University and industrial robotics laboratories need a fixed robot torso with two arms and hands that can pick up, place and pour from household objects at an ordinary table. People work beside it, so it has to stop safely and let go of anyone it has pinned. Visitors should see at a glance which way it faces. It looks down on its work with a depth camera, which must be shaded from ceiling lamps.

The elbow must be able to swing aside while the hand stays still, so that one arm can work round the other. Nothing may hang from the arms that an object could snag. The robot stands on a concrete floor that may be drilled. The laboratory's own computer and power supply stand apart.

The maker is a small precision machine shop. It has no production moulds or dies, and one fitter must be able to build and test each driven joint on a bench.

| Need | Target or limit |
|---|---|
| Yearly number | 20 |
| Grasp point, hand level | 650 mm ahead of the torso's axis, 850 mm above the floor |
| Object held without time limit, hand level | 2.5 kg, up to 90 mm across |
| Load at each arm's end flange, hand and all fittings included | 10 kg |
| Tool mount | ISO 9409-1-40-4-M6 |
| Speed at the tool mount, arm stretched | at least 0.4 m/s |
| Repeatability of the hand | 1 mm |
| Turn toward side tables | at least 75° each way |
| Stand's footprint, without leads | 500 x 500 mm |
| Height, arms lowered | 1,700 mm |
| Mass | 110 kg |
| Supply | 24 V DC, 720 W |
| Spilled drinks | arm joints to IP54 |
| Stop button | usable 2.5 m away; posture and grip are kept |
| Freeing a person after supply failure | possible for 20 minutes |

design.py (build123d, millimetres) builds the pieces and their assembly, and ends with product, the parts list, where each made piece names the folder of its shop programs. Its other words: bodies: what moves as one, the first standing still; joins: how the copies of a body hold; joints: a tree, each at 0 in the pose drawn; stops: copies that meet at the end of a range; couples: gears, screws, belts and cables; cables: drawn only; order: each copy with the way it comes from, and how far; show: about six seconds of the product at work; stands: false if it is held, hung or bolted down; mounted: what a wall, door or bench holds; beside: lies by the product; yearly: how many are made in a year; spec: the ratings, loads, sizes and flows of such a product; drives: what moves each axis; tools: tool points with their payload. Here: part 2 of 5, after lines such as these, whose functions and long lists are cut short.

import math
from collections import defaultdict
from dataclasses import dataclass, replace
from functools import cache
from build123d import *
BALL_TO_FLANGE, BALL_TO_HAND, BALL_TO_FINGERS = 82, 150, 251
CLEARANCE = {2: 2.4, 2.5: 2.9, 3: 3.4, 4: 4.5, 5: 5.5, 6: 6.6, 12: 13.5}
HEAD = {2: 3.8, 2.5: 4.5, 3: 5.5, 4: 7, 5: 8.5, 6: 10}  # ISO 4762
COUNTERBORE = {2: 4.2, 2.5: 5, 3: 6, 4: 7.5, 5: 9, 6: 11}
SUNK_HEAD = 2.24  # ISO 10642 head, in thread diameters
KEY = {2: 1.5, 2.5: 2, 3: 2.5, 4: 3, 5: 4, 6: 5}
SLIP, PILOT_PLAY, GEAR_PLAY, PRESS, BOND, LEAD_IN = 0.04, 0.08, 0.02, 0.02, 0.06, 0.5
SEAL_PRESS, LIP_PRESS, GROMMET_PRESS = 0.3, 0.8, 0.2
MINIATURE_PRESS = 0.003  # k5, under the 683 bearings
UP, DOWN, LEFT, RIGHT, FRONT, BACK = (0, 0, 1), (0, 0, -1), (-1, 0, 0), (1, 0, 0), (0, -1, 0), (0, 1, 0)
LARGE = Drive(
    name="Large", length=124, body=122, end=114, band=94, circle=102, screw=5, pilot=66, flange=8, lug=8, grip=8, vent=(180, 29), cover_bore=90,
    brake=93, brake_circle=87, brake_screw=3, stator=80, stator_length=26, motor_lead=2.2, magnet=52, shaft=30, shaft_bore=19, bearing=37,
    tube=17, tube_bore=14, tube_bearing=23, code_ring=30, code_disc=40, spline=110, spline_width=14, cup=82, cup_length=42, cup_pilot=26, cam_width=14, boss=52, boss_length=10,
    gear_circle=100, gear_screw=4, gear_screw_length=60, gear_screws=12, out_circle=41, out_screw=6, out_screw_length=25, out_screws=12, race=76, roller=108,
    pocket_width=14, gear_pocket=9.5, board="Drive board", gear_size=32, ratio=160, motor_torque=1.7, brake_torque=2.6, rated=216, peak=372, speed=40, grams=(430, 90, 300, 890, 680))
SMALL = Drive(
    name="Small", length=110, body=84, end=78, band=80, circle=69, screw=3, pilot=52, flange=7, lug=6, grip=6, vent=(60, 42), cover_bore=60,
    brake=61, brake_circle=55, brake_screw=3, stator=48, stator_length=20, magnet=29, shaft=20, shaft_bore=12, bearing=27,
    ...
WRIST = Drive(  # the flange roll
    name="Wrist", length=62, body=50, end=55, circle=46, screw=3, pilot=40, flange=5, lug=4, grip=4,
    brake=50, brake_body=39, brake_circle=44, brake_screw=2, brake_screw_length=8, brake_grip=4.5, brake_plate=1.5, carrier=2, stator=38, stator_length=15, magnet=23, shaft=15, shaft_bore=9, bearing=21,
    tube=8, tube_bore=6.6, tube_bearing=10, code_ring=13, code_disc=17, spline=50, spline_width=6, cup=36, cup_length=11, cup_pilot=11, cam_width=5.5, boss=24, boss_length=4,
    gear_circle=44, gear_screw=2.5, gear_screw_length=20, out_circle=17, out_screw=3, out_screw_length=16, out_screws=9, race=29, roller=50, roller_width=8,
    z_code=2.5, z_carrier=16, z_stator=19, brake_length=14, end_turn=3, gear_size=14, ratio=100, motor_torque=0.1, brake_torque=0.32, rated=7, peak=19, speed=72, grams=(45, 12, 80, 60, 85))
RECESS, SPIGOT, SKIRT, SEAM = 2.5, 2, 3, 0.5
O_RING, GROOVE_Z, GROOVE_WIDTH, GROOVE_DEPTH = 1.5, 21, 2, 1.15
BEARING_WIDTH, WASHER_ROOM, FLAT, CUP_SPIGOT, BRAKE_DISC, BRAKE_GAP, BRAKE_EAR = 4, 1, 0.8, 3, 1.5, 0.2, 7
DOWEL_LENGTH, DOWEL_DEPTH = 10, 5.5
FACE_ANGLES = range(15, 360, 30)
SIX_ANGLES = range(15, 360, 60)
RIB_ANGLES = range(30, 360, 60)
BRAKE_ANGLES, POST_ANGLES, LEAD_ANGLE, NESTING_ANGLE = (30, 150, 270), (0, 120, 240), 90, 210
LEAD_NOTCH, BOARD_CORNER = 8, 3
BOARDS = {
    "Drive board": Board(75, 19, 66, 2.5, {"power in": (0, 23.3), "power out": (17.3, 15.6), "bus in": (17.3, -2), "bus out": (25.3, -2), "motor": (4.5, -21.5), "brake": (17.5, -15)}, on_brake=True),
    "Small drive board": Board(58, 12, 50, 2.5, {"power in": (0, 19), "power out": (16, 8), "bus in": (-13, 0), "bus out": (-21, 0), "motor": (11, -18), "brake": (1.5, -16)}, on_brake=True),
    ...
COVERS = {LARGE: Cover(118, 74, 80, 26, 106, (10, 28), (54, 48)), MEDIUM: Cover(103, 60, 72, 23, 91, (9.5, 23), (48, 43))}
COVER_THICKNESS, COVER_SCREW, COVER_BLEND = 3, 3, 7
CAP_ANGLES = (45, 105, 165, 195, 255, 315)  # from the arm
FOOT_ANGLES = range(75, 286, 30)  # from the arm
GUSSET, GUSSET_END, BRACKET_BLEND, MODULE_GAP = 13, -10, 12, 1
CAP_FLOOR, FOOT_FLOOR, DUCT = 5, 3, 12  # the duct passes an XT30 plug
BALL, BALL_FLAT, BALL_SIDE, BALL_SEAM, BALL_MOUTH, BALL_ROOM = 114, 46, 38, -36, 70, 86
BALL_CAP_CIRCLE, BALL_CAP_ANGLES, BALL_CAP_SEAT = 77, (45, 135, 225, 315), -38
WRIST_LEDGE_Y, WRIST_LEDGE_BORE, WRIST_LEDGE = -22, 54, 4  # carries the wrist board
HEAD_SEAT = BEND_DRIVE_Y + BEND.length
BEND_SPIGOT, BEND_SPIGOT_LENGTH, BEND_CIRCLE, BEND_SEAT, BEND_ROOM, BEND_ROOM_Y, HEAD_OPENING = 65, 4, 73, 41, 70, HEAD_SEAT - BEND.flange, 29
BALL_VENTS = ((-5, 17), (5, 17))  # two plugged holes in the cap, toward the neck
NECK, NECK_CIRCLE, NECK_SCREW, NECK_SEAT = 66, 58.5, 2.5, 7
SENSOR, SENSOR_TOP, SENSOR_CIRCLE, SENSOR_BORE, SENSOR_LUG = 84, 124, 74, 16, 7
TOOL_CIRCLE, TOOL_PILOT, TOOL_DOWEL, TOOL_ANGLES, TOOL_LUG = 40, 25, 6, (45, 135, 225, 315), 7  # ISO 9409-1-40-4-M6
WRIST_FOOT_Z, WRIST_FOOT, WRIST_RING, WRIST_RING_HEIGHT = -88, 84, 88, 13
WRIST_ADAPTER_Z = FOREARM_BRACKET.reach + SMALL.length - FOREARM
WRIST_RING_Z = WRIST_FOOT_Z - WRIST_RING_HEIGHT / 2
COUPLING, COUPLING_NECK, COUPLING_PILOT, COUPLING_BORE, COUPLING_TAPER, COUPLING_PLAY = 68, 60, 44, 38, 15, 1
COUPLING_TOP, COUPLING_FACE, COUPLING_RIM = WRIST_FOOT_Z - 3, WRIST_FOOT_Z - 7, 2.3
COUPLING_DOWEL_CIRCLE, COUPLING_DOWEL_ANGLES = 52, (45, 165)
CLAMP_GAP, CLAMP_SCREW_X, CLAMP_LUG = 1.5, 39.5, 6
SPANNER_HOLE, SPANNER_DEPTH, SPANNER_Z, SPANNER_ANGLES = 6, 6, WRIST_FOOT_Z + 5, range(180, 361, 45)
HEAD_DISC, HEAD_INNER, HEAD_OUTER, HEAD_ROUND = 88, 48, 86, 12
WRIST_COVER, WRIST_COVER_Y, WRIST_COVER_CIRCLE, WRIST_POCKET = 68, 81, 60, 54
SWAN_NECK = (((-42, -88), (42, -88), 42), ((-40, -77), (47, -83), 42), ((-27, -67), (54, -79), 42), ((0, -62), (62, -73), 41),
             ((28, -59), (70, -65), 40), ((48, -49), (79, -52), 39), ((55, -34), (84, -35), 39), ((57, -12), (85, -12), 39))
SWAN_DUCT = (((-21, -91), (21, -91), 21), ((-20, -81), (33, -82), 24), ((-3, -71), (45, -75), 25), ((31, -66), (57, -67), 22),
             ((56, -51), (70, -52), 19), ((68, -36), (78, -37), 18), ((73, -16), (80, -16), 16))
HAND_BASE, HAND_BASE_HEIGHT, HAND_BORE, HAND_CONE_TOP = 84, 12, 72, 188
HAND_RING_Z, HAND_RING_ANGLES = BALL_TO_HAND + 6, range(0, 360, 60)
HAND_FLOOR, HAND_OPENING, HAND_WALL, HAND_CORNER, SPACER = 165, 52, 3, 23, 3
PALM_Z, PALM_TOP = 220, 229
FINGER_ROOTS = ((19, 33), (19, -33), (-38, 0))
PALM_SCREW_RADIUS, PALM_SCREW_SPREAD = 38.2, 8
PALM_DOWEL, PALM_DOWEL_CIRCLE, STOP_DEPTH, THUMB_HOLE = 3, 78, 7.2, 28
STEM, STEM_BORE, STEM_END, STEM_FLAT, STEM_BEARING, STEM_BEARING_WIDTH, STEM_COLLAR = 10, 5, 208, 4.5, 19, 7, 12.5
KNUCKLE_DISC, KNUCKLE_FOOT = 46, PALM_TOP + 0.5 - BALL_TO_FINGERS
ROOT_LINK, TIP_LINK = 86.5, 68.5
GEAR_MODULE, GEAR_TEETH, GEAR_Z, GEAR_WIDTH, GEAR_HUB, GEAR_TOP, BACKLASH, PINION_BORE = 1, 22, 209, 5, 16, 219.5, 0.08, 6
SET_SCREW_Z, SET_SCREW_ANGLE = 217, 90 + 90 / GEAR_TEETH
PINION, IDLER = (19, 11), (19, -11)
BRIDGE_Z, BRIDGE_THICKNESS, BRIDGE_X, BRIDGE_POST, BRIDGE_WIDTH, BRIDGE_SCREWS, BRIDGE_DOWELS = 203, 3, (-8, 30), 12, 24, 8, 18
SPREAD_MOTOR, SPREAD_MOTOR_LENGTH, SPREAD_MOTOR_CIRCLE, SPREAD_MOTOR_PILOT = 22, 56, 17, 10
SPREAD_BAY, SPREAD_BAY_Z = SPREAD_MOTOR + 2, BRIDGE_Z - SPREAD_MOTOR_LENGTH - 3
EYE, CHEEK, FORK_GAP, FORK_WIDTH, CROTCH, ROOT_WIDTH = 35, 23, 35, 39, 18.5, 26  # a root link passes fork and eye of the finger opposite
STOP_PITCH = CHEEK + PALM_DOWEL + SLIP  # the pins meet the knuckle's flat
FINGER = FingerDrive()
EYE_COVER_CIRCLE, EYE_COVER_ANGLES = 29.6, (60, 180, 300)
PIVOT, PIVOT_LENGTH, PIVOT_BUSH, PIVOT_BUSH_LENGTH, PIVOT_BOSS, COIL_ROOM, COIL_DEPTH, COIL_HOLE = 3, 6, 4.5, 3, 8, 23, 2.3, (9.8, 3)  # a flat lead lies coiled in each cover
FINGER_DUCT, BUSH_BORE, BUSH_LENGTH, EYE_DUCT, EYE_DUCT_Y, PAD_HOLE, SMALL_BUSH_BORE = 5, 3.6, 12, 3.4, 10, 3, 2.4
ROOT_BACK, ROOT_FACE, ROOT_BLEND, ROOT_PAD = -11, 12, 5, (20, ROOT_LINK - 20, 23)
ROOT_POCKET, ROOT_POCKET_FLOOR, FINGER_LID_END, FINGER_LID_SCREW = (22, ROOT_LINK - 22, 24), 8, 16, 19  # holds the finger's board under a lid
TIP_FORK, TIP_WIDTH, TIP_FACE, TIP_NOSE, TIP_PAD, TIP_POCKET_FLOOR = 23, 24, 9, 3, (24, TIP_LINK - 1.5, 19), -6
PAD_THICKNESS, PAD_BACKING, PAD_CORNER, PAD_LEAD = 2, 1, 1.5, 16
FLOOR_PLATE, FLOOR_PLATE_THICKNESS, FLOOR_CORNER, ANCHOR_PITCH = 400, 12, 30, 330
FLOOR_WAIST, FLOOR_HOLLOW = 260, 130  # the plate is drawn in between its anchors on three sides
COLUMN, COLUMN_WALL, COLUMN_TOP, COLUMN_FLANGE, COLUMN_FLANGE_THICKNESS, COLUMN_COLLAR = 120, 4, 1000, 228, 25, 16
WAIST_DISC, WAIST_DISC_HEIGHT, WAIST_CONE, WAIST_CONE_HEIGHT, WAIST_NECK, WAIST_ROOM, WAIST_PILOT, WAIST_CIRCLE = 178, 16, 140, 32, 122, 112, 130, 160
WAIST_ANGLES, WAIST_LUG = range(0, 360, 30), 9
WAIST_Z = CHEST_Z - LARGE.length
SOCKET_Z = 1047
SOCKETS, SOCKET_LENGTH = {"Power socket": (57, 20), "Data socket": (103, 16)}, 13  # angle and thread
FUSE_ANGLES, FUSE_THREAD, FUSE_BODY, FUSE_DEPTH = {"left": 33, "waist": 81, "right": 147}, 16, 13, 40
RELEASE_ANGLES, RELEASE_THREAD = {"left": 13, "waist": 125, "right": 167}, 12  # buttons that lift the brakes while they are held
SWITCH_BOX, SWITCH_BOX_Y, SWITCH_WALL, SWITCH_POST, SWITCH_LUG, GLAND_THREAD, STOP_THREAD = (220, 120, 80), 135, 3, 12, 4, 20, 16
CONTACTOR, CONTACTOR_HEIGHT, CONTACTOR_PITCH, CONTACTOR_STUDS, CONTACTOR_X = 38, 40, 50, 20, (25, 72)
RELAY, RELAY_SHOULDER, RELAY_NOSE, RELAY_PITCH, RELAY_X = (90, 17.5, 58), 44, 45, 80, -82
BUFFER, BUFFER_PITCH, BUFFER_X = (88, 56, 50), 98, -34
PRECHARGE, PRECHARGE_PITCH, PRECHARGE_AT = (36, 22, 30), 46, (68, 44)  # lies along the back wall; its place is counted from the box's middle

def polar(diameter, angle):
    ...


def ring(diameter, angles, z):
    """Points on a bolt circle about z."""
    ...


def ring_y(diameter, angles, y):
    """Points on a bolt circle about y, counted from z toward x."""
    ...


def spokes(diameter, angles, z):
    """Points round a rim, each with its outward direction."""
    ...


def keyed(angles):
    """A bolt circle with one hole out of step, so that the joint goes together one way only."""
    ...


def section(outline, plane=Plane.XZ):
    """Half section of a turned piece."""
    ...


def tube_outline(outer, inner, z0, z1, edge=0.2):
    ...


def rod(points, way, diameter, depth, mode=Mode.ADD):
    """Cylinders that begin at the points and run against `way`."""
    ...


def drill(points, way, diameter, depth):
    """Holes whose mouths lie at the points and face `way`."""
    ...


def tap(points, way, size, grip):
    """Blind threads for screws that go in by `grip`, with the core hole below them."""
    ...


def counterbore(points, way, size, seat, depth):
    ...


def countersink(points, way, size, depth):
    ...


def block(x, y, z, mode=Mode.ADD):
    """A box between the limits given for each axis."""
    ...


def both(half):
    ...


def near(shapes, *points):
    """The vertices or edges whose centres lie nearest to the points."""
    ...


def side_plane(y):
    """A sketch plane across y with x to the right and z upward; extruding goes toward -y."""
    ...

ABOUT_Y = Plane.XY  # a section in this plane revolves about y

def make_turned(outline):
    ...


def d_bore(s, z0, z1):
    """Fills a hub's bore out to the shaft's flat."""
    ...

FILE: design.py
def make_wave_generator(s):
    """Oval cam with its flexible ball bearing, drawn round"""
    rim, z0, z1 = s.cup - 1.8, s.z_gear, s.z_cam
    races = (rim * 0.79, rim * 0.95)
    with BuildPart() as cam:
        revolve(section([(s.hub_seat, s.z_washer), (s.shaft + 2, s.z_washer), (s.shaft + 2, z0 + 0.4), (rim, z0 + 0.4, 0.3), (rim, z1, 0.3), (races[1], z1), (races[1], z1 - 1.5),
                         (races[0], z1 - 1.5), (races[0], z1), (s.hub_seat, z1)]), Axis.Z)
        d_bore(s, z0, z1)
    return cam.part


def make_flexspline(s):
    """Without its teeth, and with a tapped boss"""
    z0, band, floor, top = s.z_gear + 0.4, s.z_gear + s.spline_width, s.z_roller - 1, s.z_roller
    with BuildPart() as cup:
        revolve(section([(s.cup - 1.6, z0), (s.cup + 0.6, z0), (s.cup + 0.6, band), (s.cup, band + 0.5), (s.cup, floor, 0.8), (s.boss, floor), (s.boss, top), (s.cup_pilot, top),
                         (s.cup_pilot, top - s.boss_length), (s.boss, top - s.boss_length), (s.boss, floor - 0.8), (s.cup - 1.6, floor - 0.8, 0.4)]), Axis.Z)
        drill(ring(s.out_circle, s.out_angles, top), UP, s.out_screw, s.boss_length)
    return cup.part


def make_circular_spline(s):
    with BuildPart() as spline:
        revolve(section(tube_outline(s.spline - GEAR_PLAY, s.cup + 0.8, s.z_gear, s.z_gear + s.spline_width, 0.3)), Axis.Z)
        drill(ring(s.gear_circle, range(0, 360, 30), s.z_gear), DOWN, CLEARANCE[s.gear_screw], s.spline_width)
    return spline.part


def roller_sizes(s):
    """Middle and half diagonal of the rollers, and the seal's outside diameter and rear face."""
    seal_z = s.z_flange - 1 - s.roller_width * 0.25
    return (s.z_roller + seal_z) / 2, s.roller_width * 0.2, s.race + (8 if s.board else 6), seal_z


def make_roller_inner(s):
    """Its spigot centres the flexspline, and its bore takes the cable tube up to a lip."""
    z, half, _, _ = roller_sizes(s)
    spigot, end = s.cup_pilot - GEAR_PLAY, s.z_roller - CUP_SPIGOT
    with BuildPart() as inner:
        revolve(section([(s.tube, end, 0.3), (spigot, end, 0.3), (spigot, s.z_roller), (s.race - PRESS, s.z_roller), (s.race - PRESS, z - half), (s.race + 2 * half, z), (s.race - PRESS, z + half),
                         (s.race - PRESS, s.z_flange + 1, 0.3), (s.tube_bore, s.z_flange + 1), (s.tube_bore, s.z_tube_end), (s.tube, s.z_tube_end)]), Axis.Z)
        drill(ring(s.out_circle, s.out_angles, s.z_roller), DOWN, CLEARANCE[s.out_screw], s.roller_width + 1)
    return inner.part


def make_roller_outer(s):
    z, half, seal, seal_z = roller_sizes(s)
    hub = s.gear_circle - COUNTERBORE[s.gear_screw]
    with BuildPart() as outer:
        revolve(section([(s.race + 0.1, s.z_roller), (s.roller - PRESS, s.z_roller, 0.3), (s.roller - PRESS, s.z_heads), (hub, s.z_heads), (hub, s.z_flange - 1), (seal, s.z_flange - 1),
                         (seal, seal_z), (s.race + 0.1, seal_z), (s.race + 0.1, z + half), (s.race + 2 * half + 0.12, z), (s.race + 0.1, z - half)]), Axis.Z)
        drill(ring(s.gear_circle, s.gear_angles, s.z_roller), DOWN, CLEARANCE[s.gear_screw], s.roller_width)
    return outer.part


def make_lip_seal(s):
    _, _, seal, z0 = roller_sizes(s)
    z1 = s.z_flange - 1
    return make_turned([(seal + SEAL_PRESS, z0), (seal + SEAL_PRESS, z1), (s.race + 1.6, z1), (s.race - LIP_PRESS, z0 + 0.7), (s.race + 1.2, z0 + 0.3), (s.race + 2.8, z1 - 0.8), (seal - 1.6, z1 - 0.8), (seal - 1.6, z0)])


def make_inner_ring(bore, outside, width):
    """Inner ring of a ball bearing, with the balls drawn as a ridge round it."""
    land, track = bore + (outside - bore) / 3, (outside - bore) / 8
    return make_turned([(bore, 0, 0.15), (land, 0), (land, width / 2 - track), (land + 2 * track, width / 2), (land, width / 2 + track), (land, width), (bore, width, 0.15)])


def make_outer_ring(bore, outside, width):
    land, track, shoulder = bore + (outside - bore) / 3 + 0.06, (outside - bore) / 8, outside - (outside - bore) / 3
    return make_turned([(shoulder, 0), (outside, 0, 0.15), (outside, width, 0.15), (shoulder, width), (shoulder, width - 0.3), (land, width - 0.3), (land, width / 2 + track),
                        (land + 2 * track, width / 2), (land, width / 2 - track), (land, 0.3), (shoulder, 0.3)])


def make_wave_washer(s):
    """A wave spring 0.3 thick, drawn as a flat ring a little into the bearing that it preloads"""
    return make_turned(tube_outline(s.bearing - 0.4, s.bearing - 2.5, -0.04, WASHER_ROOM, 0))


def o_ring_bore(s):
    return round(s.end - 2 * GROOVE_DEPTH - 0.2, 1)


def make_o_ring(s):
    with BuildPart() as seal:
        Torus((o_ring_bore(s) + O_RING) / 2, O_RING / 2)
    return seal.part


# ---------------------------------------------------------------- standard parts
def hexagon_socket(z, across_flats, depth):
    with BuildSketch(Plane.XY.offset(z)) as socket:
        RegularPolygon(across_flats / 2, 6, major_radius=False)
    extrude(socket.sketch, -depth, mode=Mode.SUBTRACT)


def make_cap_screw(size, length):
    with BuildPart() as screw:
        revolve(section([(0, -length), (size, -length, 0.12 * size), (size, 0), (HEAD[size], 0), (HEAD[size], size, 0.1 * size), (0, size)]), Axis.Z)
        hexagon_socket(size, KEY[size], 0.55 * size)
    return screw.part


def make_countersunk_screw(size, length):
    with BuildPart() as screw:
        revolve(section([(0, -length), (size, -length, 0.1 * size), (size, -(SUNK_HEAD - 1) * size / 2), (SUNK_HEAD * size, 0), (0, 0)]), Axis.Z)
        hexagon_socket(0, KEY[size] * 0.8, 0.44 * size)
    return screw.part


def make_button_screw(size, length):
    """ISO 7380."""
    head, height = round(1.88 * size, 1), round(0.55 * size, 1)
    with BuildPart() as screw:
        revolve(section([(0, -length), (size, -length, 0.12 * size), (size, 0), (head, 0), (head, 0.15 * height), ("arc", 0.76 * head, 0.68 * height), (0.4 * head, height), (0, height)]), Axis.Z)
        hexagon_socket(height, 0.6 * size, 0.35 * size)
    return screw.part


def make_set_screw(size, length):
    with BuildPart() as screw:
        revolve(section([(0, -length), (size, -length, 0.12 * size), (size, 0), (0, 0)]), Axis.Z)
        hexagon_socket(0, size / 2, 0.39 * length)
    return screw.part


def make_dowel(size, length):
    return make_turned([(0, 0), (size, 0, 0.1 * size), (size, length, 0.1 * size), (0, length)])


# ---------------------------------------------------------------- angle brackets and their covers
def keyhole(c, tab, plane):
    """A cap with its tab, which points along the sketch's y."""
    with BuildSketch(plane) as outline:
        Circle(c.diameter / 2)
        Rectangle(c.width, tab, align=(Align.CENTER, Align.MIN))
        waist = math.sqrt(c.diameter**2 - c.width**2) / 2
        fillet(near(outline.vertices(), *[(x, waist) for x in both(c.width / 2)]), COVER_BLEND)
    return outline.sketch


def make_cover(s):
    c = COVERS[s]
    with BuildPart() as cover:
        extrude(keyhole(c, c.tab, Plane.XY), COVER_THICKNESS)
        countersink([(x, y, COVER_THICKNESS) for x, y in c.spots], UP, COVER_SCREW, COVER_THICKNESS)
    return cover.part


def gusset_z(b):
    """Where the arm's side walls meet the room that the module needs."""
    return round(math.sqrt((b.cap.body / 2 + MODULE_GAP) ** 2 - (b.cover.width / 2) ** 2))


def arm_outline(b):
    """Side view of arm and foot as corners (y, z); the two hollow corners are blended."""
    c, rim = b.cover, b.foot.end / 2 + 1
    knee = [(rim, b.knee)] if b.knee < b.z_lug else []
    return [(b.y_top, gusset_z(b)), (b.y_top, c.tab), *knee, (rim, b.z_lug), (-b.toe, b.z_lug), (-b.toe, b.heel), (GUSSET_END, b.heel), (b.y_cap - GUSSET, gusset_z(b))]


def duct(b):
    """The slanted cable hole from the cap's pocket to the foot's bore: its two ends."""
    return (0, b.y_top - 4, b.cap.body / 2 + MODULE_GAP + 2), (0, 8, b.heel + FOOT_FLOOR + DUCT / 2 + 1)


def foot_ring(b, angles, z):
    return ring(b.foot.circle, [90 + a for a in angles], z)


def make_bracket(b):
    """One piece from solid: a hollow cap for the bend module, a gusseted arm, and a flanged foot for the roll module."""
    c, corners = b.cover, arm_outline(b)
    with BuildPart() as bracket:
        with BuildSketch(Plane.YZ) as side:
            Polygon(*corners[::-1], align=None)
            fillet(near(side.vertices(), (GUSSET_END, b.heel), *([corners[2]] if b.knee < b.z_lug else [])), BRACKET_BLEND)
        extrude(amount=c.width / 2, both=True)
        with BuildSketch():
            with Locations((0, b.y_top - b.toe)):
                SlotOverall(2 * b.y_top, c.width, rotation=90)
            Rectangle(c.width, b.y_top, align=(Align.CENTER, Align.MIN))
        extrude(amount=b.reach, mode=Mode.INTERSECT)
        drill([(0, b.y_cap, 0)], BACK, b.cap.body + 2 * MODULE_GAP, b.cap.length)
        extrude(keyhole(c, c.tab, side_plane(b.y_top)), c.cap_depth)
        rod([(0, b.y_cap, 0)], BACK, b.cap.pilot - PILOT_PLAY, SPIGOT)
        revolve(section([(0, b.z_lug), (b.foot.end, b.z_lug), (b.foot.end, b.reach), (b.foot.pilot - PILOT_PLAY, b.reach), (b.foot.pilot - PILOT_PLAY, b.reach + SPIGOT, 0.3), (0, b.reach + SPIGOT)]), Axis.Z)
        with BuildSketch(side_plane(b.y_top)) as pocket:
            Circle(b.cap.cover_bore / 2 - 1)
            SlotCenterPoint((0, b.cap.opening / 2), (0, duct(b)[0][2] + 1.5), DUCT + 1)
        extrude(amount=c.cap_depth - CAP_FLOOR, mode=Mode.SUBTRACT)
        drill([(0, b.y_top, 0)], BACK, b.cap.opening, c.cap_depth + SPIGOT)
        drill([(0, 0, b.reach + SPIGOT)], UP, b.foot.opening, b.reach + SPIGOT - b.heel - FOOT_FLOOR)
        mouth, end = (Vector(p) for p in duct(b))
        drill([mouth], mouth - end, DUCT, (mouth - end).length)
        counterbore(ring_y(b.cap.circle, CAP_ANGLES, b.y_top), BACK, b.cap.screw, c.cap_depth - b.cap.lug, c.cap_depth)
        tap([(x, b.y_top, z) for x, z in c.spots], BACK, COVER_SCREW, 5)
        drill(foot_ring(b, FOOT_ANGLES, b.reach), UP, CLEARANCE[b.foot.screw], b.foot.lug)
        drill(ring_y(b.cap.circle, [0], b.y_cap), FRONT, b.cap.dowel + 0.05, CAP_FLOOR)
        drill(foot_ring(b, [0], b.reach), UP, b.foot.dowel + 0.05, DOWEL_LENGTH - DOWEL_DEPTH + 0.5)
    return bracket.part


# ---------------------------------------------------------------- wrist
def flank(diameter):
    """Height of the coupling's tapered flank."""
    return COUPLING_FACE - COUPLING_RIM - (COUPLING - diameter) / 2 * math.tan(math.radians(COUPLING_TAPER))


def wrist_adapter_outline():
    s, z0, ring_z, top = SMALL, WRIST_ADAPTER_Z, WRIST_FOOT_Z - WRIST_RING_HEIGHT, COUPLING_FACE + 3
    return [(s.opening, z0 - SPIGOT), (s.pilot - PILOT_PLAY, z0 - SPIGOT, LEAD_IN), (s.pilot - PILOT_PLAY, z0), (s.end, z0, LEAD_IN), (s.end, ring_z, LEAD_IN), (COUPLING_NECK, ring_z),
            (COUPLING_NECK, flank(COUPLING_NECK)), (COUPLING, flank(COUPLING)), (COUPLING, COUPLING_FACE, 0.3), (COUPLING_PILOT - PILOT_PLAY, COUPLING_FACE), (COUPLING_PILOT - PILOT_PLAY, top, LEAD_IN),
            (COUPLING_BORE, top, 1), (COUPLING_BORE, ring_z - 1), (s.opening, ring_z - 5)]


def make_wrist_adapter():
    """The forearm's half of the wrist coupling."""
    s, height = SMALL, COUPLING_FACE - WRIST_ADAPTER_Z
    with BuildPart() as adapter:
        revolve(section(wrist_adapter_outline()), Axis.Z)
        counterbore(ring(s.circle, SIX_ANGLES, COUPLING_FACE), UP, s.screw, height - s.lug, height)
        drill(ring(s.circle, [0], WRIST_ADAPTER_Z), DOWN, s.dowel + 0.05, DOWEL_LENGTH - DOWEL_DEPTH + 0.5)
        drill(ring(COUPLING_DOWEL_CIRCLE, COUPLING_DOWEL_ANGLES, COUPLING_FACE), UP, 4, DOWEL_DEPTH)
    return adapter.part


def clamp_outline():
    bore, groove, low, high = COUPLING_NECK + COUPLING_PLAY, COUPLING + COUPLING_PLAY, WRIST_FOOT_Z - WRIST_RING_HEIGHT + 0.2, WRIST_FOOT_Z - 0.2
    return [(bore, low, 0.3), (WRIST_RING, low, 1.5), (WRIST_RING, high, 1.5), (bore, high, 0.3), (bore, COUPLING_TOP), (groove, COUPLING_TOP), (groove, flank(groove)), (bore, flank(bore))]


def make_clamp():
    """Half of the coupling ring: a screw goes through one end, and the other half's screw into the other."""
    with BuildPart() as clamp:
        revolve(section(clamp_outline()), Axis.Z)
        block(both(WRIST_RING), (-WRIST_RING, CLAMP_GAP / 2), (WRIST_ADAPTER_Z, WRIST_FOOT_Z), Mode.SUBTRACT)
        with BuildSketch(side_plane(CLAMP_GAP / 2 + CLAMP_LUG)):
            SlotCenterPoint((WRIST_RING / 2, WRIST_RING_Z), (CLAMP_SCREW_X, WRIST_RING_Z), COUNTERBORE[4])
        extrude(amount=-WRIST_RING / 2, mode=Mode.SUBTRACT)
        drill([(CLAMP_SCREW_X, 0, WRIST_RING_Z)], FRONT, CLEARANCE[4], WRIST_RING / 2)
        tap([(-CLAMP_SCREW_X, CLAMP_GAP / 2, WRIST_RING_Z)], FRONT, 4, 8.5)
    return clamp.part


@cache
def swan_neck(rows):
    """A body lofted through ellipses that fan round the ball."""
    with BuildPart() as neck:
        for inner, outer, half_width in rows:
            a, b = Vector(0, *inner), Vector(0, *outer)
            with BuildSketch(Plane((a + b) / 2, x_dir=b - a, z_dir=Vector(1, 0, 0).cross(b - a))):
                Ellipse((b - a).length / 2, half_width)
        loft()
    return neck.part


def wrist_head_outline():
    bend = HEAD_ROUND * (1 - math.sqrt(0.5))
    return [(0, HEAD_INNER), (HEAD_DISC - 12, HEAD_INNER), (HEAD_DISC, HEAD_INNER + 3), (HEAD_DISC, HEAD_OUTER - HEAD_ROUND), ("arc", HEAD_DISC - 2 * bend, HEAD_OUTER - bend),
            (HEAD_DISC - 2 * HEAD_ROUND, HEAD_OUTER), (0, HEAD_OUTER)]


def spanner_spots():
    return spokes(WRIST_FOOT + 2, SPANNER_ANGLES, SPANNER_Z)


def make_wrist_bracket():
    """A hollow casting that sweeps from the forearm to the ball's side."""
    with BuildPart() as bracket:
        add(swan_neck(SWAN_NECK))
        revolve(section(wrist_head_outline(), ABOUT_Y), Axis.Y)
        revolve(section([(0, COUPLING_FACE), (COUPLING, COUPLING_FACE, 0.3), (COUPLING, COUPLING_TOP), (COUPLING_NECK, COUPLING_TOP), (COUPLING_NECK, WRIST_FOOT_Z), (0, WRIST_FOOT_Z)]), Axis.Z)
        add(swan_neck(SWAN_DUCT), mode=Mode.SUBTRACT)
        drill([(0, 0, COUPLING_FACE)], DOWN, COUPLING_PILOT, WRIST_FOOT_Z + 1 - COUPLING_FACE)
        drill([(0, HEAD_INNER, 0)], FRONT, BEND_ROOM, BEND_ROOM_Y - HEAD_INNER)
        drill([(0, HEAD_INNER, 0)], FRONT, WRIST.end, HEAD_SEAT - HEAD_INNER)
        drill([(0, HEAD_OUTER + 2, 0)], BACK, WRIST_COVER, HEAD_OUTER + 2 - WRIST_COVER_Y)
        drill([(0, WRIST_COVER_Y, 0)], BACK, WRIST_POCKET, WRIST_COVER_Y - HEAD_SEAT - WRIST.lug)
        drill([(0, HEAD_SEAT, 0)], FRONT, HEAD_OPENING, WRIST.lug)
        drill(ring_y(WRIST.circle, keyed(SIX_ANGLES), HEAD_SEAT), FRONT, CLEARANCE[WRIST.screw], WRIST.lug)
        tap(ring_y(WRIST_COVER_CIRCLE, POST_ANGLES, WRIST_COVER_Y), BACK, 2.5, 5)
        drill(ring(COUPLING_DOWEL_CIRCLE, [a + 90 for a in COUPLING_DOWEL_ANGLES], COUPLING_FACE), DOWN, 4.05, DOWEL_LENGTH - DOWEL_DEPTH + 0.5)
        for point, way in spanner_spots():
            drill([point], way, SPANNER_HOLE, SPANNER_DEPTH)
    return bracket.part


def wrist_cover_outline():
    rim = WRIST_COVER - 0.4
    return [(0, WRIST_COVER_Y + 2), (WRIST_POCKET - 2, WRIST_COVER_Y + 2), (WRIST_POCKET - 2, WRIST_COVER_Y), (rim, WRIST_COVER_Y, 0.3), (rim, HEAD_OUTER - 1), (rim - 10, HEAD_OUTER), (0, HEAD_OUTER)]


def make_wrist_cover():
    with BuildPart() as cover:
        revolve(section(wrist_cover_outline()), Axis.Z)
        counterbore(ring(WRIST_COVER_CIRCLE, POST_ANGLES, HEAD_OUTER), UP, 2.5, HEAD_OUTER - WRIST_COVER_Y - 2, HEAD_OUTER - WRIST_COVER_Y)
    return cover.part


def chord(height):
    """Diameter of the ball at a height from its centre."""
    return 2 * math.sqrt((BALL / 2) ** 2 - height**2)


def ball_outline():
    """Along the bend axis: the mouth under the cap, the seat of the bend drive, the room for both drives, the ledge for the board."""
    back = WRIST_LEDGE_Y + WRIST_LEDGE
    return [(BALL_MOUTH, BALL_SEAM, LEAD_IN), (chord(BALL_SEAM), BALL_SEAM), ("arc", BALL, 0), (chord(BALL_SIDE), BALL_SIDE), (BEND_SPIGOT, BALL_SIDE, LEAD_IN), (BEND_SPIGOT, BALL_SIDE - 9),
            (BALL_ROOM, 15), (BALL_ROOM, back + 4), (WRIST_LEDGE_BORE, back), (WRIST_LEDGE_BORE, WRIST_LEDGE_Y), (BALL_MOUTH, WRIST_LEDGE_Y)]


def make_ball():
    """Its z is the bend axis, and the neck stands on its -y."""
    with BuildPart() as ball:
        revolve(section(ball_outline()), Axis.Z)
        block(both(BALL), (-BALL, -BALL_FLAT), both(BALL), Mode.SUBTRACT)
        drill([(0, -BALL_FLAT, 0)], FRONT, WRIST.end - 2, BALL_FLAT - 20)
        tap(ring_y(NECK_CIRCLE, RIB_ANGLES, -BALL_FLAT), FRONT, NECK_SCREW, 5)
        tap(ring(BEND_CIRCLE, [a - NESTING_ANGLE - 90 for a in RIB_ANGLES], BALL_SIDE), UP, 3, 5)
        tap(ring(BALL_CAP_CIRCLE, BALL_CAP_ANGLES, BALL_SEAM), DOWN, 2.5, 4)
        drill(ring(BOARDS["Wrist board"].circle, [a + 90 for a in POST_ANGLES], WRIST_LEDGE_Y), DOWN, 2.5, 2 * WRIST_LEDGE)
    return ball.part


def ball_cap_outline():
    rim, inside = BALL_SEAM + 4, BALL_MOUTH - 6
    return [(0, -BALL / 2), ("arc", chord(-50), -50), (chord(BALL_SEAM), BALL_SEAM), (BALL_MOUTH - PILOT_PLAY, BALL_SEAM), (BALL_MOUTH - PILOT_PLAY, rim, LEAD_IN), (inside, rim, 0.3),
            (inside, -43), (44, -49), (26, -52), (0, -52)]


def ball_vents():
    return [(x, -y, -math.sqrt((BALL / 2) ** 2 - x * x - y * y)) for x, y in BALL_VENTS]


def make_ball_cap():
    """Closes the ball opposite the bracket, over the sockets of the wrist board."""
    with BuildPart() as cap:
        revolve(section(ball_cap_outline()), Axis.Z)
        counterbore(ring(BALL_CAP_CIRCLE, BALL_CAP_ANGLES, -BALL_FLAT), DOWN, 2.5, BALL_CAP_SEAT + BALL_FLAT, BALL_SEAM + BALL_FLAT)
        drill([(x, y, -BALL / 2) for x, y, _ in ball_vents()], DOWN, 3, BALL / 4)
    return cap.part


def make_force_sensor():
    z0, z1 = BALL_TO_FLANGE, SENSOR_TOP
    with BuildPart() as sensor:
        revolve(section([(SENSOR_BORE, z0 + 5), (WRIST.pilot, z0 + 5), (WRIST.pilot, z0, 0.3), (SENSOR, z0, LEAD_IN), (SENSOR, z1, 1), (TOOL_PILOT, z1, 0.3), (TOOL_PILOT, z1 - 4), (SENSOR_BORE, z1 - 4)]), Axis.Z)
        counterbore(ring(SENSOR_CIRCLE, keyed(RIB_ANGLES), z1), UP, 4, z1 - z0 - SENSOR_LUG, z1 - z0)
        drill(ring(TOOL_CIRCLE, TOOL_ANGLES, z1), UP, 6, 12)
        drill(ring(TOOL_CIRCLE, [0], z1), UP, TOOL_DOWEL, DOWEL_DEPTH)
    return sensor.part


def hand_adapter_outline():
    z0, z1, top = SENSOR_TOP, BALL_TO_HAND, BALL_TO_HAND + HAND_BASE_HEIGHT - 1
    return [(SENSOR_BORE, z0 - 3, 0.3), (TOOL_PILOT - SLIP, z0 - 3, LEAD_IN), (TOOL_PILOT - SLIP, z0), (SENSOR, z0, 1), (SENSOR, z1, 1), (HAND_BORE - PILOT_PLAY, z1), (HAND_BORE - PILOT_PLAY, top, LEAD_IN),
            (HAND_BORE - 14, top, LEAD_IN), (HAND_BORE - 14, z0 + TOOL_LUG), (SENSOR_BORE, z0 + TOOL_LUG, LEAD_IN)]


def make_hand_adapter():
    with BuildPart() as adapter:
        revolve(section(hand_adapter_outline()), Axis.Z)
        drill(ring(TOOL_CIRCLE, TOOL_ANGLES, SENSOR_TOP), DOWN, CLEARANCE[6], TOOL_LUG)
        drill(ring(TOOL_CIRCLE, [0], SENSOR_TOP), DOWN, TOOL_DOWEL + 0.05, TOOL_LUG)
        drill([(*PINION, HAND_FLOOR)], UP, SPREAD_BAY, HAND_FLOOR - SPREAD_BAY_Z)
        for point, way in spokes(HAND_BORE, keyed(HAND_RING_ANGLES), HAND_RING_Z):
            drill([point], way, 4, 9)
    return adapter.part


# ---------------------------------------------------------------- hand
def palm_spots():
    return [tuple(Vector(PALM_SCREW_RADIUS, y).rotate(Axis.Z, a))[:2] for a in POST_ANGLES for y in both(PALM_SCREW_SPREAD)]


def palm_dowels():
    return ring(PALM_DOWEL_CIRCLE, POST_ANGLES[1:], PALM_Z)


def stop_pins():
    """One pin ends the first finger's spread both ways, and two hold the thumb."""
    (x1, y1), _, (x3, y3) = FINGER_ROOTS
    half = STOP_PITCH / 2
    return [(x1 - half, y1 - half, PALM_TOP), *((x3 + half, y3 + y, PALM_TOP) for y in both(half))]


def thumb_hole():
    return FINGER_ROOTS[2][0], THUMB_HOLE, (PALM_Z + PALM_TOP) / 2


def hand_outline(corner, z):
    """The triangle of the three finger roots, widened by its corner radius."""
    with BuildSketch(Plane.XY.offset(z)) as outline:
        Polygon(*FINGER_ROOTS[::-1], align=None)
        offset(amount=corner)
    return outline.sketch


def hand_body_outline():
    z0, z1, rim = BALL_TO_HAND, BALL_TO_HAND + HAND_BASE_HEIGHT, 2 * (-FINGER_ROOTS[2][0] + HAND_CORNER + 1)
    return [(HAND_BORE, z0, LEAD_IN), (HAND_BASE - 0.4, z0, LEAD_IN), (HAND_BASE - 0.4, z1), (HAND_BASE + 12, z1), (rim, HAND_CONE_TOP), (rim, PALM_Z), (HAND_BORE, PALM_Z),
            (HAND_BORE, HAND_FLOOR), (HAND_OPENING, HAND_FLOOR), (HAND_OPENING, z1), (HAND_BORE, z1)]

def make_hand_body():
    with BuildPart() as body:
        revolve(section(hand_body_outline()), Axis.Z)
        extrude(hand_outline(HAND_CORNER, BALL_TO_HAND), PALM_Z - BALL_TO_HAND, mode=Mode.INTERSECT)
        with BuildSketch(Plane.XY.offset(PALM_Z)) as room:
            with Locations(*FINGER_ROOTS):
                Circle(HAND_CORNER - HAND_WALL - 2)
        extrude(amount=HAND_CONE_TOP - PALM_Z, mode=Mode.SUBTRACT)
        drill([(*PINION, HAND_FLOOR)], UP, SPREAD_BAY, HAND_FLOOR - BALL_TO_HAND - HAND_BASE_HEIGHT)
        tap([(x, y, PALM_Z) for x, y in palm_spots()], UP, 2.5, 5)
        drill(palm_dowels(), UP, PALM_DOWEL, DOWEL_DEPTH)
        drill(ring(BOARDS["Hand board"].circle, POST_ANGLES, HAND_FLOOR), UP, 2.5, HAND_FLOOR - BALL_TO_HAND - HAND_BASE_HEIGHT)
        for point, way in spokes(HAND_BASE - 0.4, keyed(HAND_RING_ANGLES), HAND_RING_Z):
            countersink([point], way, 4, 8)
    return body.part


def bridge_spots(z, pitch=BRIDGE_SCREWS):
    return [(BRIDGE_X[0] + BRIDGE_POST / 2, PINION[1] + y, z) for y in both(pitch / 2)]


def make_palm():
    thickness = PALM_TOP - PALM_Z
    with BuildPart() as palm:
        extrude(hand_outline(HAND_CORNER, PALM_Z), thickness)
        counterbore([(x, y, PALM_TOP) for x, y in palm_spots()], UP, 2.5, 4, thickness)
        turning = [(*p, PALM_TOP) for p in FINGER_ROOTS[:2]]
        drill(turning, UP, STEM_BEARING + SLIP, STEM_BEARING_WIDTH)
        drill(turning, UP, STEM_BEARING - 3, thickness)
        drill([(*FINGER_ROOTS[2], PALM_TOP)], UP, STEM, thickness)
        drill([thumb_hole()], BACK, 4, THUMB_HOLE)
        drill(stop_pins(), UP, PALM_DOWEL, STOP_DEPTH)
        drill(palm_dowels(), DOWN, PALM_DOWEL + 0.05, DOWEL_LENGTH - DOWEL_DEPTH + 0.5)
        drill(bridge_spots(PALM_Z, BRIDGE_DOWELS), DOWN, PALM_DOWEL, DOWEL_DEPTH)
        tap(bridge_spots(PALM_Z), DOWN, 3, 5)
        tap([(*IDLER, PALM_Z)], DOWN, 4, 4)
    return palm.part


def knuckle_outline():
    """Stem and disc, measured from the finger's root axis."""
    end, foot = STEM_END - BALL_TO_FINGERS, KNUCKLE_FOOT
    return [(STEM_BORE, end, 0.5), (STEM - SLIP, end, 0.3), (STEM - SLIP, foot - 0.5), (STEM_COLLAR, foot - 0.5), (STEM_COLLAR, foot),
            (KNUCKLE_DISC, foot, 0.3), (KNUCKLE_DISC, CHEEK / 2), (STEM_BORE, CHEEK / 2)]


def fork(way):
    """The slot and the holes by which a fork straddles an eye; its body lies up (1) or down (-1) from the axis."""
    outside = (0, -FORK_WIDTH / 2, 0)
    block(both(EYE), both(FORK_GAP / 2), (-way * EYE, way * CROTCH), Mode.SUBTRACT)
    drill([outside], FRONT, PIVOT - PRESS, FORK_WIDTH)
    countersink(ring_y(FINGER.out_circle, FINGER.out_angles, -FORK_WIDTH / 2), FRONT, FINGER.out_screw, FORK_WIDTH / 2)


def make_knuckle():
    """The base of a finger: its fork carries the root link, and its stem turns in the palm."""
    with BuildPart() as knuckle:
        revolve(section(knuckle_outline()), Axis.Z)
        with BuildSketch(side_plane(FORK_WIDTH / 2)) as side:
            Circle(CHEEK / 2)
            Rectangle(CHEEK, BALL_TO_FINGERS - STEM_END, align=(Align.CENTER, Align.MAX))
            with Locations((0, -CROTCH)):
                Rectangle(KNUCKLE_DISC, CROTCH, align=(Align.MAX, Align.MAX))
            fillet(near(side.vertices(), (-CHEEK / 2, -CROTCH)), ROOT_BLEND)
        extrude(amount=FORK_WIDTH, mode=Mode.INTERSECT)
        fork(-1)
        block(both(STEM), (STEM_FLAT, STEM), (STEM_END - BALL_TO_FINGERS, PALM_TOP - 2 - BALL_TO_FINGERS), Mode.SUBTRACT)
    return knuckle.part


def across(way, z=0):
    """A finger drive's frame in a link: z runs across the fork, and x points up (1) or down (-1) the link."""
    return Plane((0, FORK_GAP / 2, z), x_dir=(0, 0, way), z_dir=FRONT)


EYES = across(1), across(-1, ROOT_LINK)


def eye_bores():
    """Diameter and span of each seat in an eye: stator, end turns, front rotor bearing, its lip, gear, output bearing."""
    s = FINGER
    ends = (s.z_seat, s.z_core, s.z_wall, s.z_wall + s.bearing_width, s.z_gear, s.z_race, s.z_face)
    return list(zip((s.stator, s.turns, s.bearing, s.bearing - 1, s.spline, s.roller_seat), ends, ends[1:]))


def eye_ducts():
    """The slanted holes from the board's pocket into both motors: mouth and end."""
    return [(Vector(ROOT_BACK, EYE_DUCT_Y, ROOT_LINK / 2), Vector(0, EYE_DUCT_Y, z)) for z in (FINGER.stator / 2 - 2, ROOT_LINK - FINGER.stator / 2 + 2)]


def finger_lid_spots(x):
    return [(x, 0, z) for z in (FINGER_LID_SCREW, ROOT_LINK - FINGER_LID_SCREW)]


def finger_board_spots():
    return [(ROOT_POCKET_FLOOR, 0, ROOT_LINK / 2 + x) for x, _ in BOARDS["Finger board"].spots]


def pad_hole():
    return ROOT_FACE, -2 * PAD_HOLE, ROOT_POCKET[0] + PAD_HOLE / 2 + 0.2


def make_root_link():
    s, (z0, z1, width) = FINGER, ROOT_POCKET
    steps = [(d, z) for d, *span in eye_bores() for z in span]
    bores = [(0, s.z_seat), (s.stator + 0.6, s.z_seat), (s.stator, s.z_seat + 0.3), *steps[1:-1], (s.roller_seat, s.z_face - 0.3), (s.roller_seat + 0.6, s.z_face), (0, s.z_face)]
    with BuildPart() as link:
        with BuildSketch(side_plane(ROOT_WIDTH / 2)) as side:
            with Locations((0, 0), (0, ROOT_LINK)):
                Circle(EYE / 2)
            with Locations((ROOT_BACK, 0)):
                Rectangle(ROOT_FACE - ROOT_BACK, ROOT_LINK, align=Align.MIN)
            fillet(near(side.vertices(), *[(x, z) for x in (ROOT_BACK, ROOT_FACE) for z in (z0, z1)]), ROOT_BLEND)
        extrude(amount=ROOT_WIDTH)
        rod([(0, FORK_GAP / 2 - s.z_seat, z) for z in (0, ROOT_LINK)], BACK, EYE, s.z_face - s.z_seat)
        for eye in EYES:
            revolve(section(bores, Plane(eye.origin, x_dir=eye.x_dir, z_dir=-eye.y_dir)), Axis(eye.origin, eye.z_dir), mode=Mode.SUBTRACT)
            tap([eye.from_local_coords(p) for p in ring(s.gear_circle, s.gear_angles, s.z_gear)], FRONT, s.gear_screw, 3.5)
            tap([eye.from_local_coords(p) for p in ring(EYE_COVER_CIRCLE, EYE_COVER_ANGLES, s.z_seat)], BACK, 2, 3.2)
        with BuildSketch(Plane.YZ.offset(ROOT_BACK)):
            with Locations((0, ROOT_LINK / 2)):
                RectangleRounded(width, z1 - z0, BOARD_CORNER + 0.2)
        extrude(amount=ROOT_POCKET_FLOOR - ROOT_BACK, mode=Mode.SUBTRACT)
        for mouth, end in eye_ducts():
            drill([mouth], mouth - end, EYE_DUCT, (mouth - end).length)
        tap(finger_lid_spots(ROOT_BACK), LEFT, 2.5, 4)
        drill(finger_board_spots(), LEFT, 2.5, ROOT_FACE - ROOT_POCKET_FLOOR)
        drill([pad_hole()], RIGHT, PAD_HOLE, ROOT_FACE - ROOT_POCKET_FLOOR)
    return link.part


def make_finger_lid():
    with BuildPart() as lid:
        with BuildSketch():
            with Locations((ROOT_LINK / 2, 0)):
                RectangleRounded(ROOT_LINK - 2 * FINGER_LID_END, ROOT_WIDTH, PAD_CORNER)
            with Locations(*[(z, 0) for _, _, z in finger_lid_spots(0)]):
                Circle(CLEARANCE[2.5] / 2, mode=Mode.SUBTRACT)
        extrude(amount=PAD_BACKING)
    return lid.part


def finger_shaft_outline():
    s, seat, collar, core = FINGER, FINGER.shaft + MINIATURE_PRESS, FINGER.shaft + 1, FINGER.shaft + 2 - BOND
    cam, z0 = s.hub_seat - GEAR_PLAY, s.z_rear + s.bearing_width + 0.1
    return [(0, s.z_rear), (seat, s.z_rear, 0.2), (seat, z0), (collar, z0), (collar, s.z_stator + s.end_turn), (core, s.z_stator + s.end_turn, 0.2), (core, s.z_core), (core + 1, s.z_core),
            (core + 1, s.z_wall - 1), (collar, s.z_wall - 1), (collar, s.z_wall), (seat, s.z_wall), (seat, s.z_washer), (cam, s.z_washer), (cam, s.z_cam, 0.2), (0, s.z_cam)]


def make_finger_shaft():
    s = FINGER
    with BuildPart() as shaft:
        revolve(section(finger_shaft_outline()), Axis.Z)
        block((s.flat, s.shaft), both(s.shaft), (s.z_gear, s.z_cam), Mode.SUBTRACT)
    return shaft.part


def finger_hub_outline():
    s, bore, seat, web = FINGER, FINGER.cup + 1.4, FINGER.race - PRESS, FINGER.z_roller - 0.5
    return [(PIVOT + PRESS, s.z_roller), (s.boss + GEAR_PLAY, s.z_roller), (s.boss + GEAR_PLAY, web), (bore, web), (bore, s.z_race - 1), (s.race + 2, s.z_race - 1, 0.3), (s.race + 2, s.z_race),
            (seat, s.z_race), (seat, s.z_face, 0.3), (CHEEK, s.z_face), (CHEEK, FORK_GAP, 0.3), (PIVOT + PRESS, FORK_GAP)]


def make_finger_hub():
    """Runs in the output bearing, and centres the flexspline, to which the fork is screwed through it."""
    s = FINGER
    with BuildPart() as hub:
        revolve(section(finger_hub_outline()), Axis.Z)
        drill(ring(s.out_circle, s.out_angles, FORK_GAP), UP, CLEARANCE[s.out_screw], FORK_GAP - s.z_roller)
    return hub.part


def eye_cover_outline():
    s, boss, top = FINGER, FINGER.bearing + 3, FINGER.z_rear + FINGER.bearing_width
    return [(PIVOT_BUSH, s.z_lid), (EYE, s.z_lid, 0.3), (EYE, s.z_seat), (s.stator - PRESS, s.z_seat), (s.stator - PRESS, s.z_rear, 0.3), (boss, s.z_rear), (boss, top), (s.bearing, top, 0.3),
            (s.bearing, s.z_rear), (s.bearing - 1, s.z_rear), (s.bearing - 1, s.z_rear - 0.5), (PIVOT_BUSH, s.z_rear - 0.5)]


def make_eye_cover():
    """Closes a finger's motor, and carries its rear bearing, the fork's pivot bush and the coiled lead."""
    s = FINGER
    with BuildPart() as cover:
        revolve(section(eye_cover_outline()), Axis.Z)
        revolve(section(tube_outline(COIL_ROOM, PIVOT_BOSS, s.z_lid, s.z_lid + COIL_DEPTH, 0)), Axis.Z, mode=Mode.SUBTRACT)
        drill([(COIL_HOLE[0], 0, s.z_rear)], UP, COIL_HOLE[1], s.z_rear - s.z_lid)
        countersink(ring(EYE_COVER_CIRCLE, EYE_COVER_ANGLES, s.z_lid), DOWN, 2, s.z_seat - s.z_lid)
    return cover.part


def make_pivot_bush():
    return make_turned(tube_outline(PIVOT_BUSH + PRESS, PIVOT + SLIP, FINGER.z_seat - PIVOT_BUSH_LENGTH, FINGER.z_seat))


def make_tip_link():
    hub, end = CHEEK / 2, TIP_PAD[1]
    with BuildPart() as link:
        with BuildSketch(side_plane(FORK_WIDTH / 2)) as side:
            Circle(hub)
            Polygon((hub, 0), (hub, 10), (TIP_FACE, TIP_FORK - 2), (TIP_FACE, end), (-2, end), (-hub + 1.5, 45), (-hub, TIP_FORK), (-hub, 0), align=None)
            fillet(near(side.vertices(), (TIP_FACE, TIP_FORK - 2), (-hub + 1.5, 45)), 7)
            fillet(near(side.vertices(), (-2, end)), TIP_NOSE)
        extrude(amount=FORK_WIDTH)
        for y in both(1):
            block(both(hub), (y * TIP_WIDTH / 2, y * FORK_WIDTH), (TIP_FORK, TIP_LINK), Mode.SUBTRACT)
        fork(1)
        with BuildSketch(Plane.YZ.offset(TIP_FACE)):  # room for the pad's lead
            with Locations((0, (TIP_PAD[0] + end) / 2 - 7)):
                RectangleRounded(TIP_PAD[2] - 5, end - TIP_PAD[0] - 19, 4.5)
        extrude(amount=TIP_POCKET_FLOOR - TIP_FACE, mode=Mode.SUBTRACT)
        drill([(0, 0, CROTCH)], DOWN, FINGER_DUCT, TIP_PAD[0] + 8 - CROTCH)
    return link.part


def make_backing(size):
    """Carries a pad over the link's hollow, and lets its lead through"""
    z0, z1, width = size
    with BuildPart() as plate:
        with BuildSketch():
            with Locations((0, (z0 + z1) / 2)):
                RectangleRounded(width, z1 - z0, PAD_CORNER)
            with Locations((0, z0 + PAD_LEAD)):
                Circle(BUSH_BORE / 2, mode=Mode.SUBTRACT)
        extrude(amount=PAD_BACKING)
    return plate.part


def make_pad(face, size, nose=0):
    """A tip's pad runs round the nose, so that it picks thin things off a table."""
    z0, z1, width = size
    with BuildPart() as pad:
        with BuildSketch(Plane.YZ.offset(face)):
            with Locations((0, (z0 + z1 + nose) / 2)):
                RectangleRounded(width, z1 + nose - z0, PAD_CORNER - 0.3)
        extrude(amount=PAD_THICKNESS)
        fillet(pad.faces().sort_by(Axis.X)[-1].edges(), 0.8)
        if nose:
            block((1, face), both(width / 2 - PAD_CORNER), (z1, z1 + nose))
    return pad.part


def make_cable_bush(hole, bore, length):
    return make_turned(tube_outline(hole + 0.1, bore, 0, length, 0.2))


def gear_profile():
    """Involute teeth of 20 degrees, the first one on x."""
    pitch = GEAR_MODULE * GEAR_TEETH / 2
    base, root, tip = pitch * math.cos(math.radians(20)), pitch - 1.25 * GEAR_MODULE, pitch + GEAR_MODULE

    def involute(r):
        angle = math.acos(base / max(r, base))
        return math.degrees(math.tan(angle) - angle)

    def flank(r):
        return 90 / GEAR_TEETH - math.degrees(BACKLASH / 2 / pitch) + involute(pitch) - involute(r)

    with BuildSketch(Plane.XY.offset(GEAR_Z)) as teeth:
        with BuildLine():
            for tooth in range(GEAR_TEETH):
                middle, gap = tooth * 360 / GEAR_TEETH, 360 / GEAR_TEETH
                rising, falling = ([polar(2 * r, middle + k * flank(r)) for r in (root, base, pitch + 0.2, tip)] for k in (-1, 1))
                for side in (rising, falling):
                    Line(*side[:2])
                    ThreePointArc(*side[1:])
                Line(rising[-1], falling[-1])
                Line(falling[0], polar(2 * root, middle + gap - flank(root)))
        make_face()
    return teeth.sketch


def gear_outline(bore):
    rim, face = GEAR_MODULE * (GEAR_TEETH + 2), GEAR_Z + GEAR_WIDTH
    top = [(STEM_COLLAR, GEAR_TOP), (STEM_COLLAR, PALM_TOP - STEM_BEARING_WIDTH), (bore, PALM_TOP - STEM_BEARING_WIDTH, 0.3)] if bore == STEM else [(bore, GEAR_TOP, 0.3)]
    return [(bore, GEAR_Z, 0.3), (rim, GEAR_Z), (rim, face), (GEAR_HUB, face), (GEAR_HUB, GEAR_TOP, 0.3)] + top


def make_gear(bore):
    """Knuckle gear, or with the smaller bore pinion and idler."""
    with BuildPart() as gear:
        revolve(section(gear_outline(bore)), Axis.Z)
        block(both(GEAR_TEETH), both(GEAR_TEETH), (GEAR_Z, GEAR_Z + GEAR_WIDTH), Mode.SUBTRACT)
        extrude(gear_profile(), GEAR_WIDTH)
        drill([(0, 0, GEAR_Z)], DOWN, bore, GEAR_WIDTH)
        (point, way), = spokes(GEAR_HUB, [SET_SCREW_ANGLE], SET_SCREW_Z)
        drill([point], way, 3, GEAR_HUB / 2)
    return gear.part


def spread_motor_spots(z):
    return [(PINION[0], PINION[1] + y, z) for y in both(SPREAD_MOTOR_CIRCLE / 2)]


def make_bridge():
    """Hangs the spread motor under the palm."""
    top, width = BRIDGE_Z + BRIDGE_THICKNESS, (PINION[1] - BRIDGE_WIDTH / 2, PINION[1] + BRIDGE_WIDTH / 2)
    with BuildPart() as bridge:
        block(BRIDGE_X, width, (BRIDGE_Z, top))
        block((BRIDGE_X[0], BRIDGE_X[0] + BRIDGE_POST), width, (top, PALM_Z))
        fillet(bridge.edges().filter_by(Axis.Z).group_by(Axis.X)[-1], 8)
        drill([(*PINION, top)], UP, SPREAD_MOTOR_PILOT, BRIDGE_THICKNESS)
        drill(spread_motor_spots(top), UP, CLEARANCE[2], BRIDGE_THICKNESS)
        drill(bridge_spots(PALM_Z), UP, CLEARANCE[3], PALM_Z - BRIDGE_Z)
        drill(bridge_spots(PALM_Z, BRIDGE_DOWELS), UP, PALM_DOWEL + 0.05, DOWEL_LENGTH - DOWEL_DEPTH + 0.5)
    return bridge.part


def make_spread_motor():
    with BuildPart() as motor:
        rod([(*PINION, BRIDGE_Z)], UP, SPREAD_MOTOR, SPREAD_MOTOR_LENGTH)
        rod([(*PINION, BRIDGE_Z)], DOWN, SPREAD_MOTOR_PILOT - SLIP, 2)
        drill([(*PINION, BRIDGE_Z + 2)], UP, PINION_BORE, 12)
        drill(spread_motor_spots(BRIDGE_Z), UP, 2, 5)
    return motor.part


def make_spread_shaft():
    with BuildPart() as shaft:
        rod([(0, 0, GEAR_TOP - 0.5)], UP, PINION_BORE - SLIP, GEAR_TOP - 0.5 - BRIDGE_Z + 10)
        block(both(PINION_BORE), (PINION_BORE / 2 - 0.5, PINION_BORE), (GEAR_Z, GEAR_TOP), Mode.SUBTRACT)
    return shaft.part


def make_idler_pin():
    """A shoulder screw; its shoulder stands on z = 0."""
    shoulder = PALM_Z - GEAR_Z + 0.2
    with BuildPart() as pin:
        revolve(section([(0, -4), (4, -4, 0.4), (4, 0), (PINION_BORE - SLIP, 0), (PINION_BORE - SLIP, shoulder), (10, shoulder), (10, shoulder + 3, 0.4), (0, shoulder + 3)]), Axis.Z)
        hexagon_socket(shoulder + 3, 3, 2)
    return pin.part


def make_spacer(length):
    return make_turned(tube_outline(5, 2.7, 0, length))


# ---------------------------------------------------------------- column and waist
def anchor_spots():
    return [(x, y) for x in both(ANCHOR_PITCH / 2) for y in both(ANCHOR_PITCH / 2)]


def switch_spots(z):
    """The screws of both contactors, the safety relay, the buffer and the precharge unit, which hold their box as well."""
    rows = (*((x, CONTACTOR_PITCH) for x in CONTACTOR_X), (RELAY_X, RELAY_PITCH), (BUFFER_X, BUFFER_PITCH))
    along_wall = [(PRECHARGE_AT[0] + x, SWITCH_BOX_Y + PRECHARGE_AT[1], z) for x in both(PRECHARGE_PITCH / 2)]
    return [(x, SWITCH_BOX_Y + y, z) for x, pitch in rows for y in both(pitch / 2)] + along_wall


def make_floor_plate():
    with BuildPart() as plate:
        with BuildSketch():
            RectangleRounded(FLOOR_PLATE, FLOOR_PLATE, FLOOR_CORNER)
            with Locations(*[polar(FLOOR_WAIST + 2 * FLOOR_HOLLOW, a) for a in (0, 180, 270)]):
                Circle(FLOOR_HOLLOW, mode=Mode.SUBTRACT)
            Circle(COLUMN / 2 + 0.1, mode=Mode.SUBTRACT)
            with Locations(*anchor_spots()):
                Circle(CLEARANCE[12] / 2, mode=Mode.SUBTRACT)
        extrude(amount=FLOOR_PLATE_THICKNESS)
        drill(switch_spots(0), DOWN, 4, FLOOR_PLATE_THICKNESS)
    return plate.part


def column_span():
    return FLOOR_PLATE_THICKNESS / 3, COLUMN_TOP - COLUMN_FLANGE_THICKNESS - COLUMN_COLLAR


def make_column():
    z0, z1 = column_span()
    with BuildPart() as column:
        with BuildSketch(Plane.XY.offset(z0)):
            Circle(COLUMN / 2)
            Circle(COLUMN / 2 - COLUMN_WALL, mode=Mode.SUBTRACT)
        extrude(amount=z1 - z0)
    return column.part


def column_flange_outline():
    """Its collar stands on the tube, with a spigot inside and a bevel for the weld."""
    z0, seam, bore = COLUMN_TOP - COLUMN_FLANGE_THICKNESS, column_span()[1], COLUMN - 2 * COLUMN_WALL
    spigot, inside = bore - 0.4, bore - 6
    return [(inside, seam - SKIRT), (spigot, seam - SKIRT, LEAD_IN), (spigot, seam), (COLUMN, seam, 2), (COLUMN, z0), (COLUMN_FLANGE, z0, 1), (COLUMN_FLANGE, COLUMN_TOP, 1),
            (WAIST_PILOT, COLUMN_TOP, LEAD_IN), (WAIST_PILOT, COLUMN_TOP - SKIRT), (bore, COLUMN_TOP - SKIRT, LEAD_IN), (bore, seam + 2 * SKIRT), (inside, seam + SKIRT)]


def make_column_flange():
    with BuildPart() as flange:
        revolve(section(column_flange_outline()), Axis.Z)
        drill(ring(WAIST_CIRCLE, WAIST_ANGLES, COLUMN_TOP), UP, 6, COLUMN_FLANGE_THICKNESS)
    return flange.part


def waist_adapter_outline():
    s, z0 = LARGE, COLUMN_TOP
    return [(WAIST_ROOM, z0 - SPIGOT, LEAD_IN), (WAIST_PILOT - PILOT_PLAY, z0 - SPIGOT, LEAD_IN), (WAIST_PILOT - PILOT_PLAY, z0), (WAIST_DISC, z0, 1), (WAIST_DISC, z0 + WAIST_DISC_HEIGHT, 2),
            (WAIST_CONE + 12, z0 + WAIST_DISC_HEIGHT), (WAIST_CONE, z0 + WAIST_CONE_HEIGHT - 4), (WAIST_NECK, z0 + WAIST_CONE_HEIGHT), (WAIST_NECK, WAIST_Z, 1), (s.pilot - PILOT_PLAY, WAIST_Z),
            (s.pilot - PILOT_PLAY, WAIST_Z + SPIGOT, LEAD_IN), (s.opening, WAIST_Z + SPIGOT), (s.opening, WAIST_Z - s.lug, LEAD_IN), (WAIST_ROOM, WAIST_Z - s.lug)]


def panel_holes():
    return [*SOCKETS.values(), *((angle, FUSE_THREAD) for angle in FUSE_ANGLES.values()), *((angle, RELEASE_THREAD) for angle in RELEASE_ANGLES.values())]


def make_waist_adapter():
    """Carries the waist module, and the sockets, fuses and release buttons; it is wired on the bench, and no lead goes from it to the column."""
    s = LARGE
    with BuildPart() as adapter:
        revolve(section(waist_adapter_outline()), Axis.Z)
        drill(ring(s.circle, FACE_ANGLES, WAIST_Z), UP, CLEARANCE[s.screw], s.lug)
        drill(ring(s.circle, [0], WAIST_Z), UP, s.dowel + 0.05, s.lug)
        counterbore(ring(WAIST_CIRCLE, WAIST_ANGLES, COLUMN_TOP + WAIST_CONE_HEIGHT), UP, 6, WAIST_CONE_HEIGHT - WAIST_LUG, WAIST_CONE_HEIGHT)
        for angle, thread in panel_holes():
            (point, way), = spokes(WAIST_NECK, [angle], SOCKET_Z)
            drill([point], way, thread, 10)
    return adapter.part


def make_socket(thread):
    """A keyed panel socket; its collar stands on z = 0."""
    with BuildPart() as socket:
        revolve(section([(0, -10), (thread, -10, 0.8), (thread, 0), (thread + 5, 0), (thread + 5, 4, LEAD_IN), (thread + 2, 4), (thread + 2, SOCKET_LENGTH, LEAD_IN),
                         (thread - 2, SOCKET_LENGTH), (thread - 2, 3), (0, 3)]), Axis.Z)
        block(both(1), (thread / 2 - 2.5, thread / 2), (3, SOCKET_LENGTH))
        rod(ring(thread / 2, range(45, 360, 90), 10), UP, 2, 7)
    return socket.part


def make_fuse_holder():
    """Its collar stands on z = 0, and its cap comes off from outside."""
    return make_turned([(0, -FUSE_DEPTH), (FUSE_BODY, -FUSE_DEPTH, 1), (FUSE_BODY, -10), (FUSE_THREAD, -10, 0.8), (FUSE_THREAD, 0), (FUSE_THREAD + 4, 0), (FUSE_THREAD + 4, 3, LEAD_IN),
                        (FUSE_BODY + 1, 3), (FUSE_BODY + 1, 11, 1), (0, 11)])
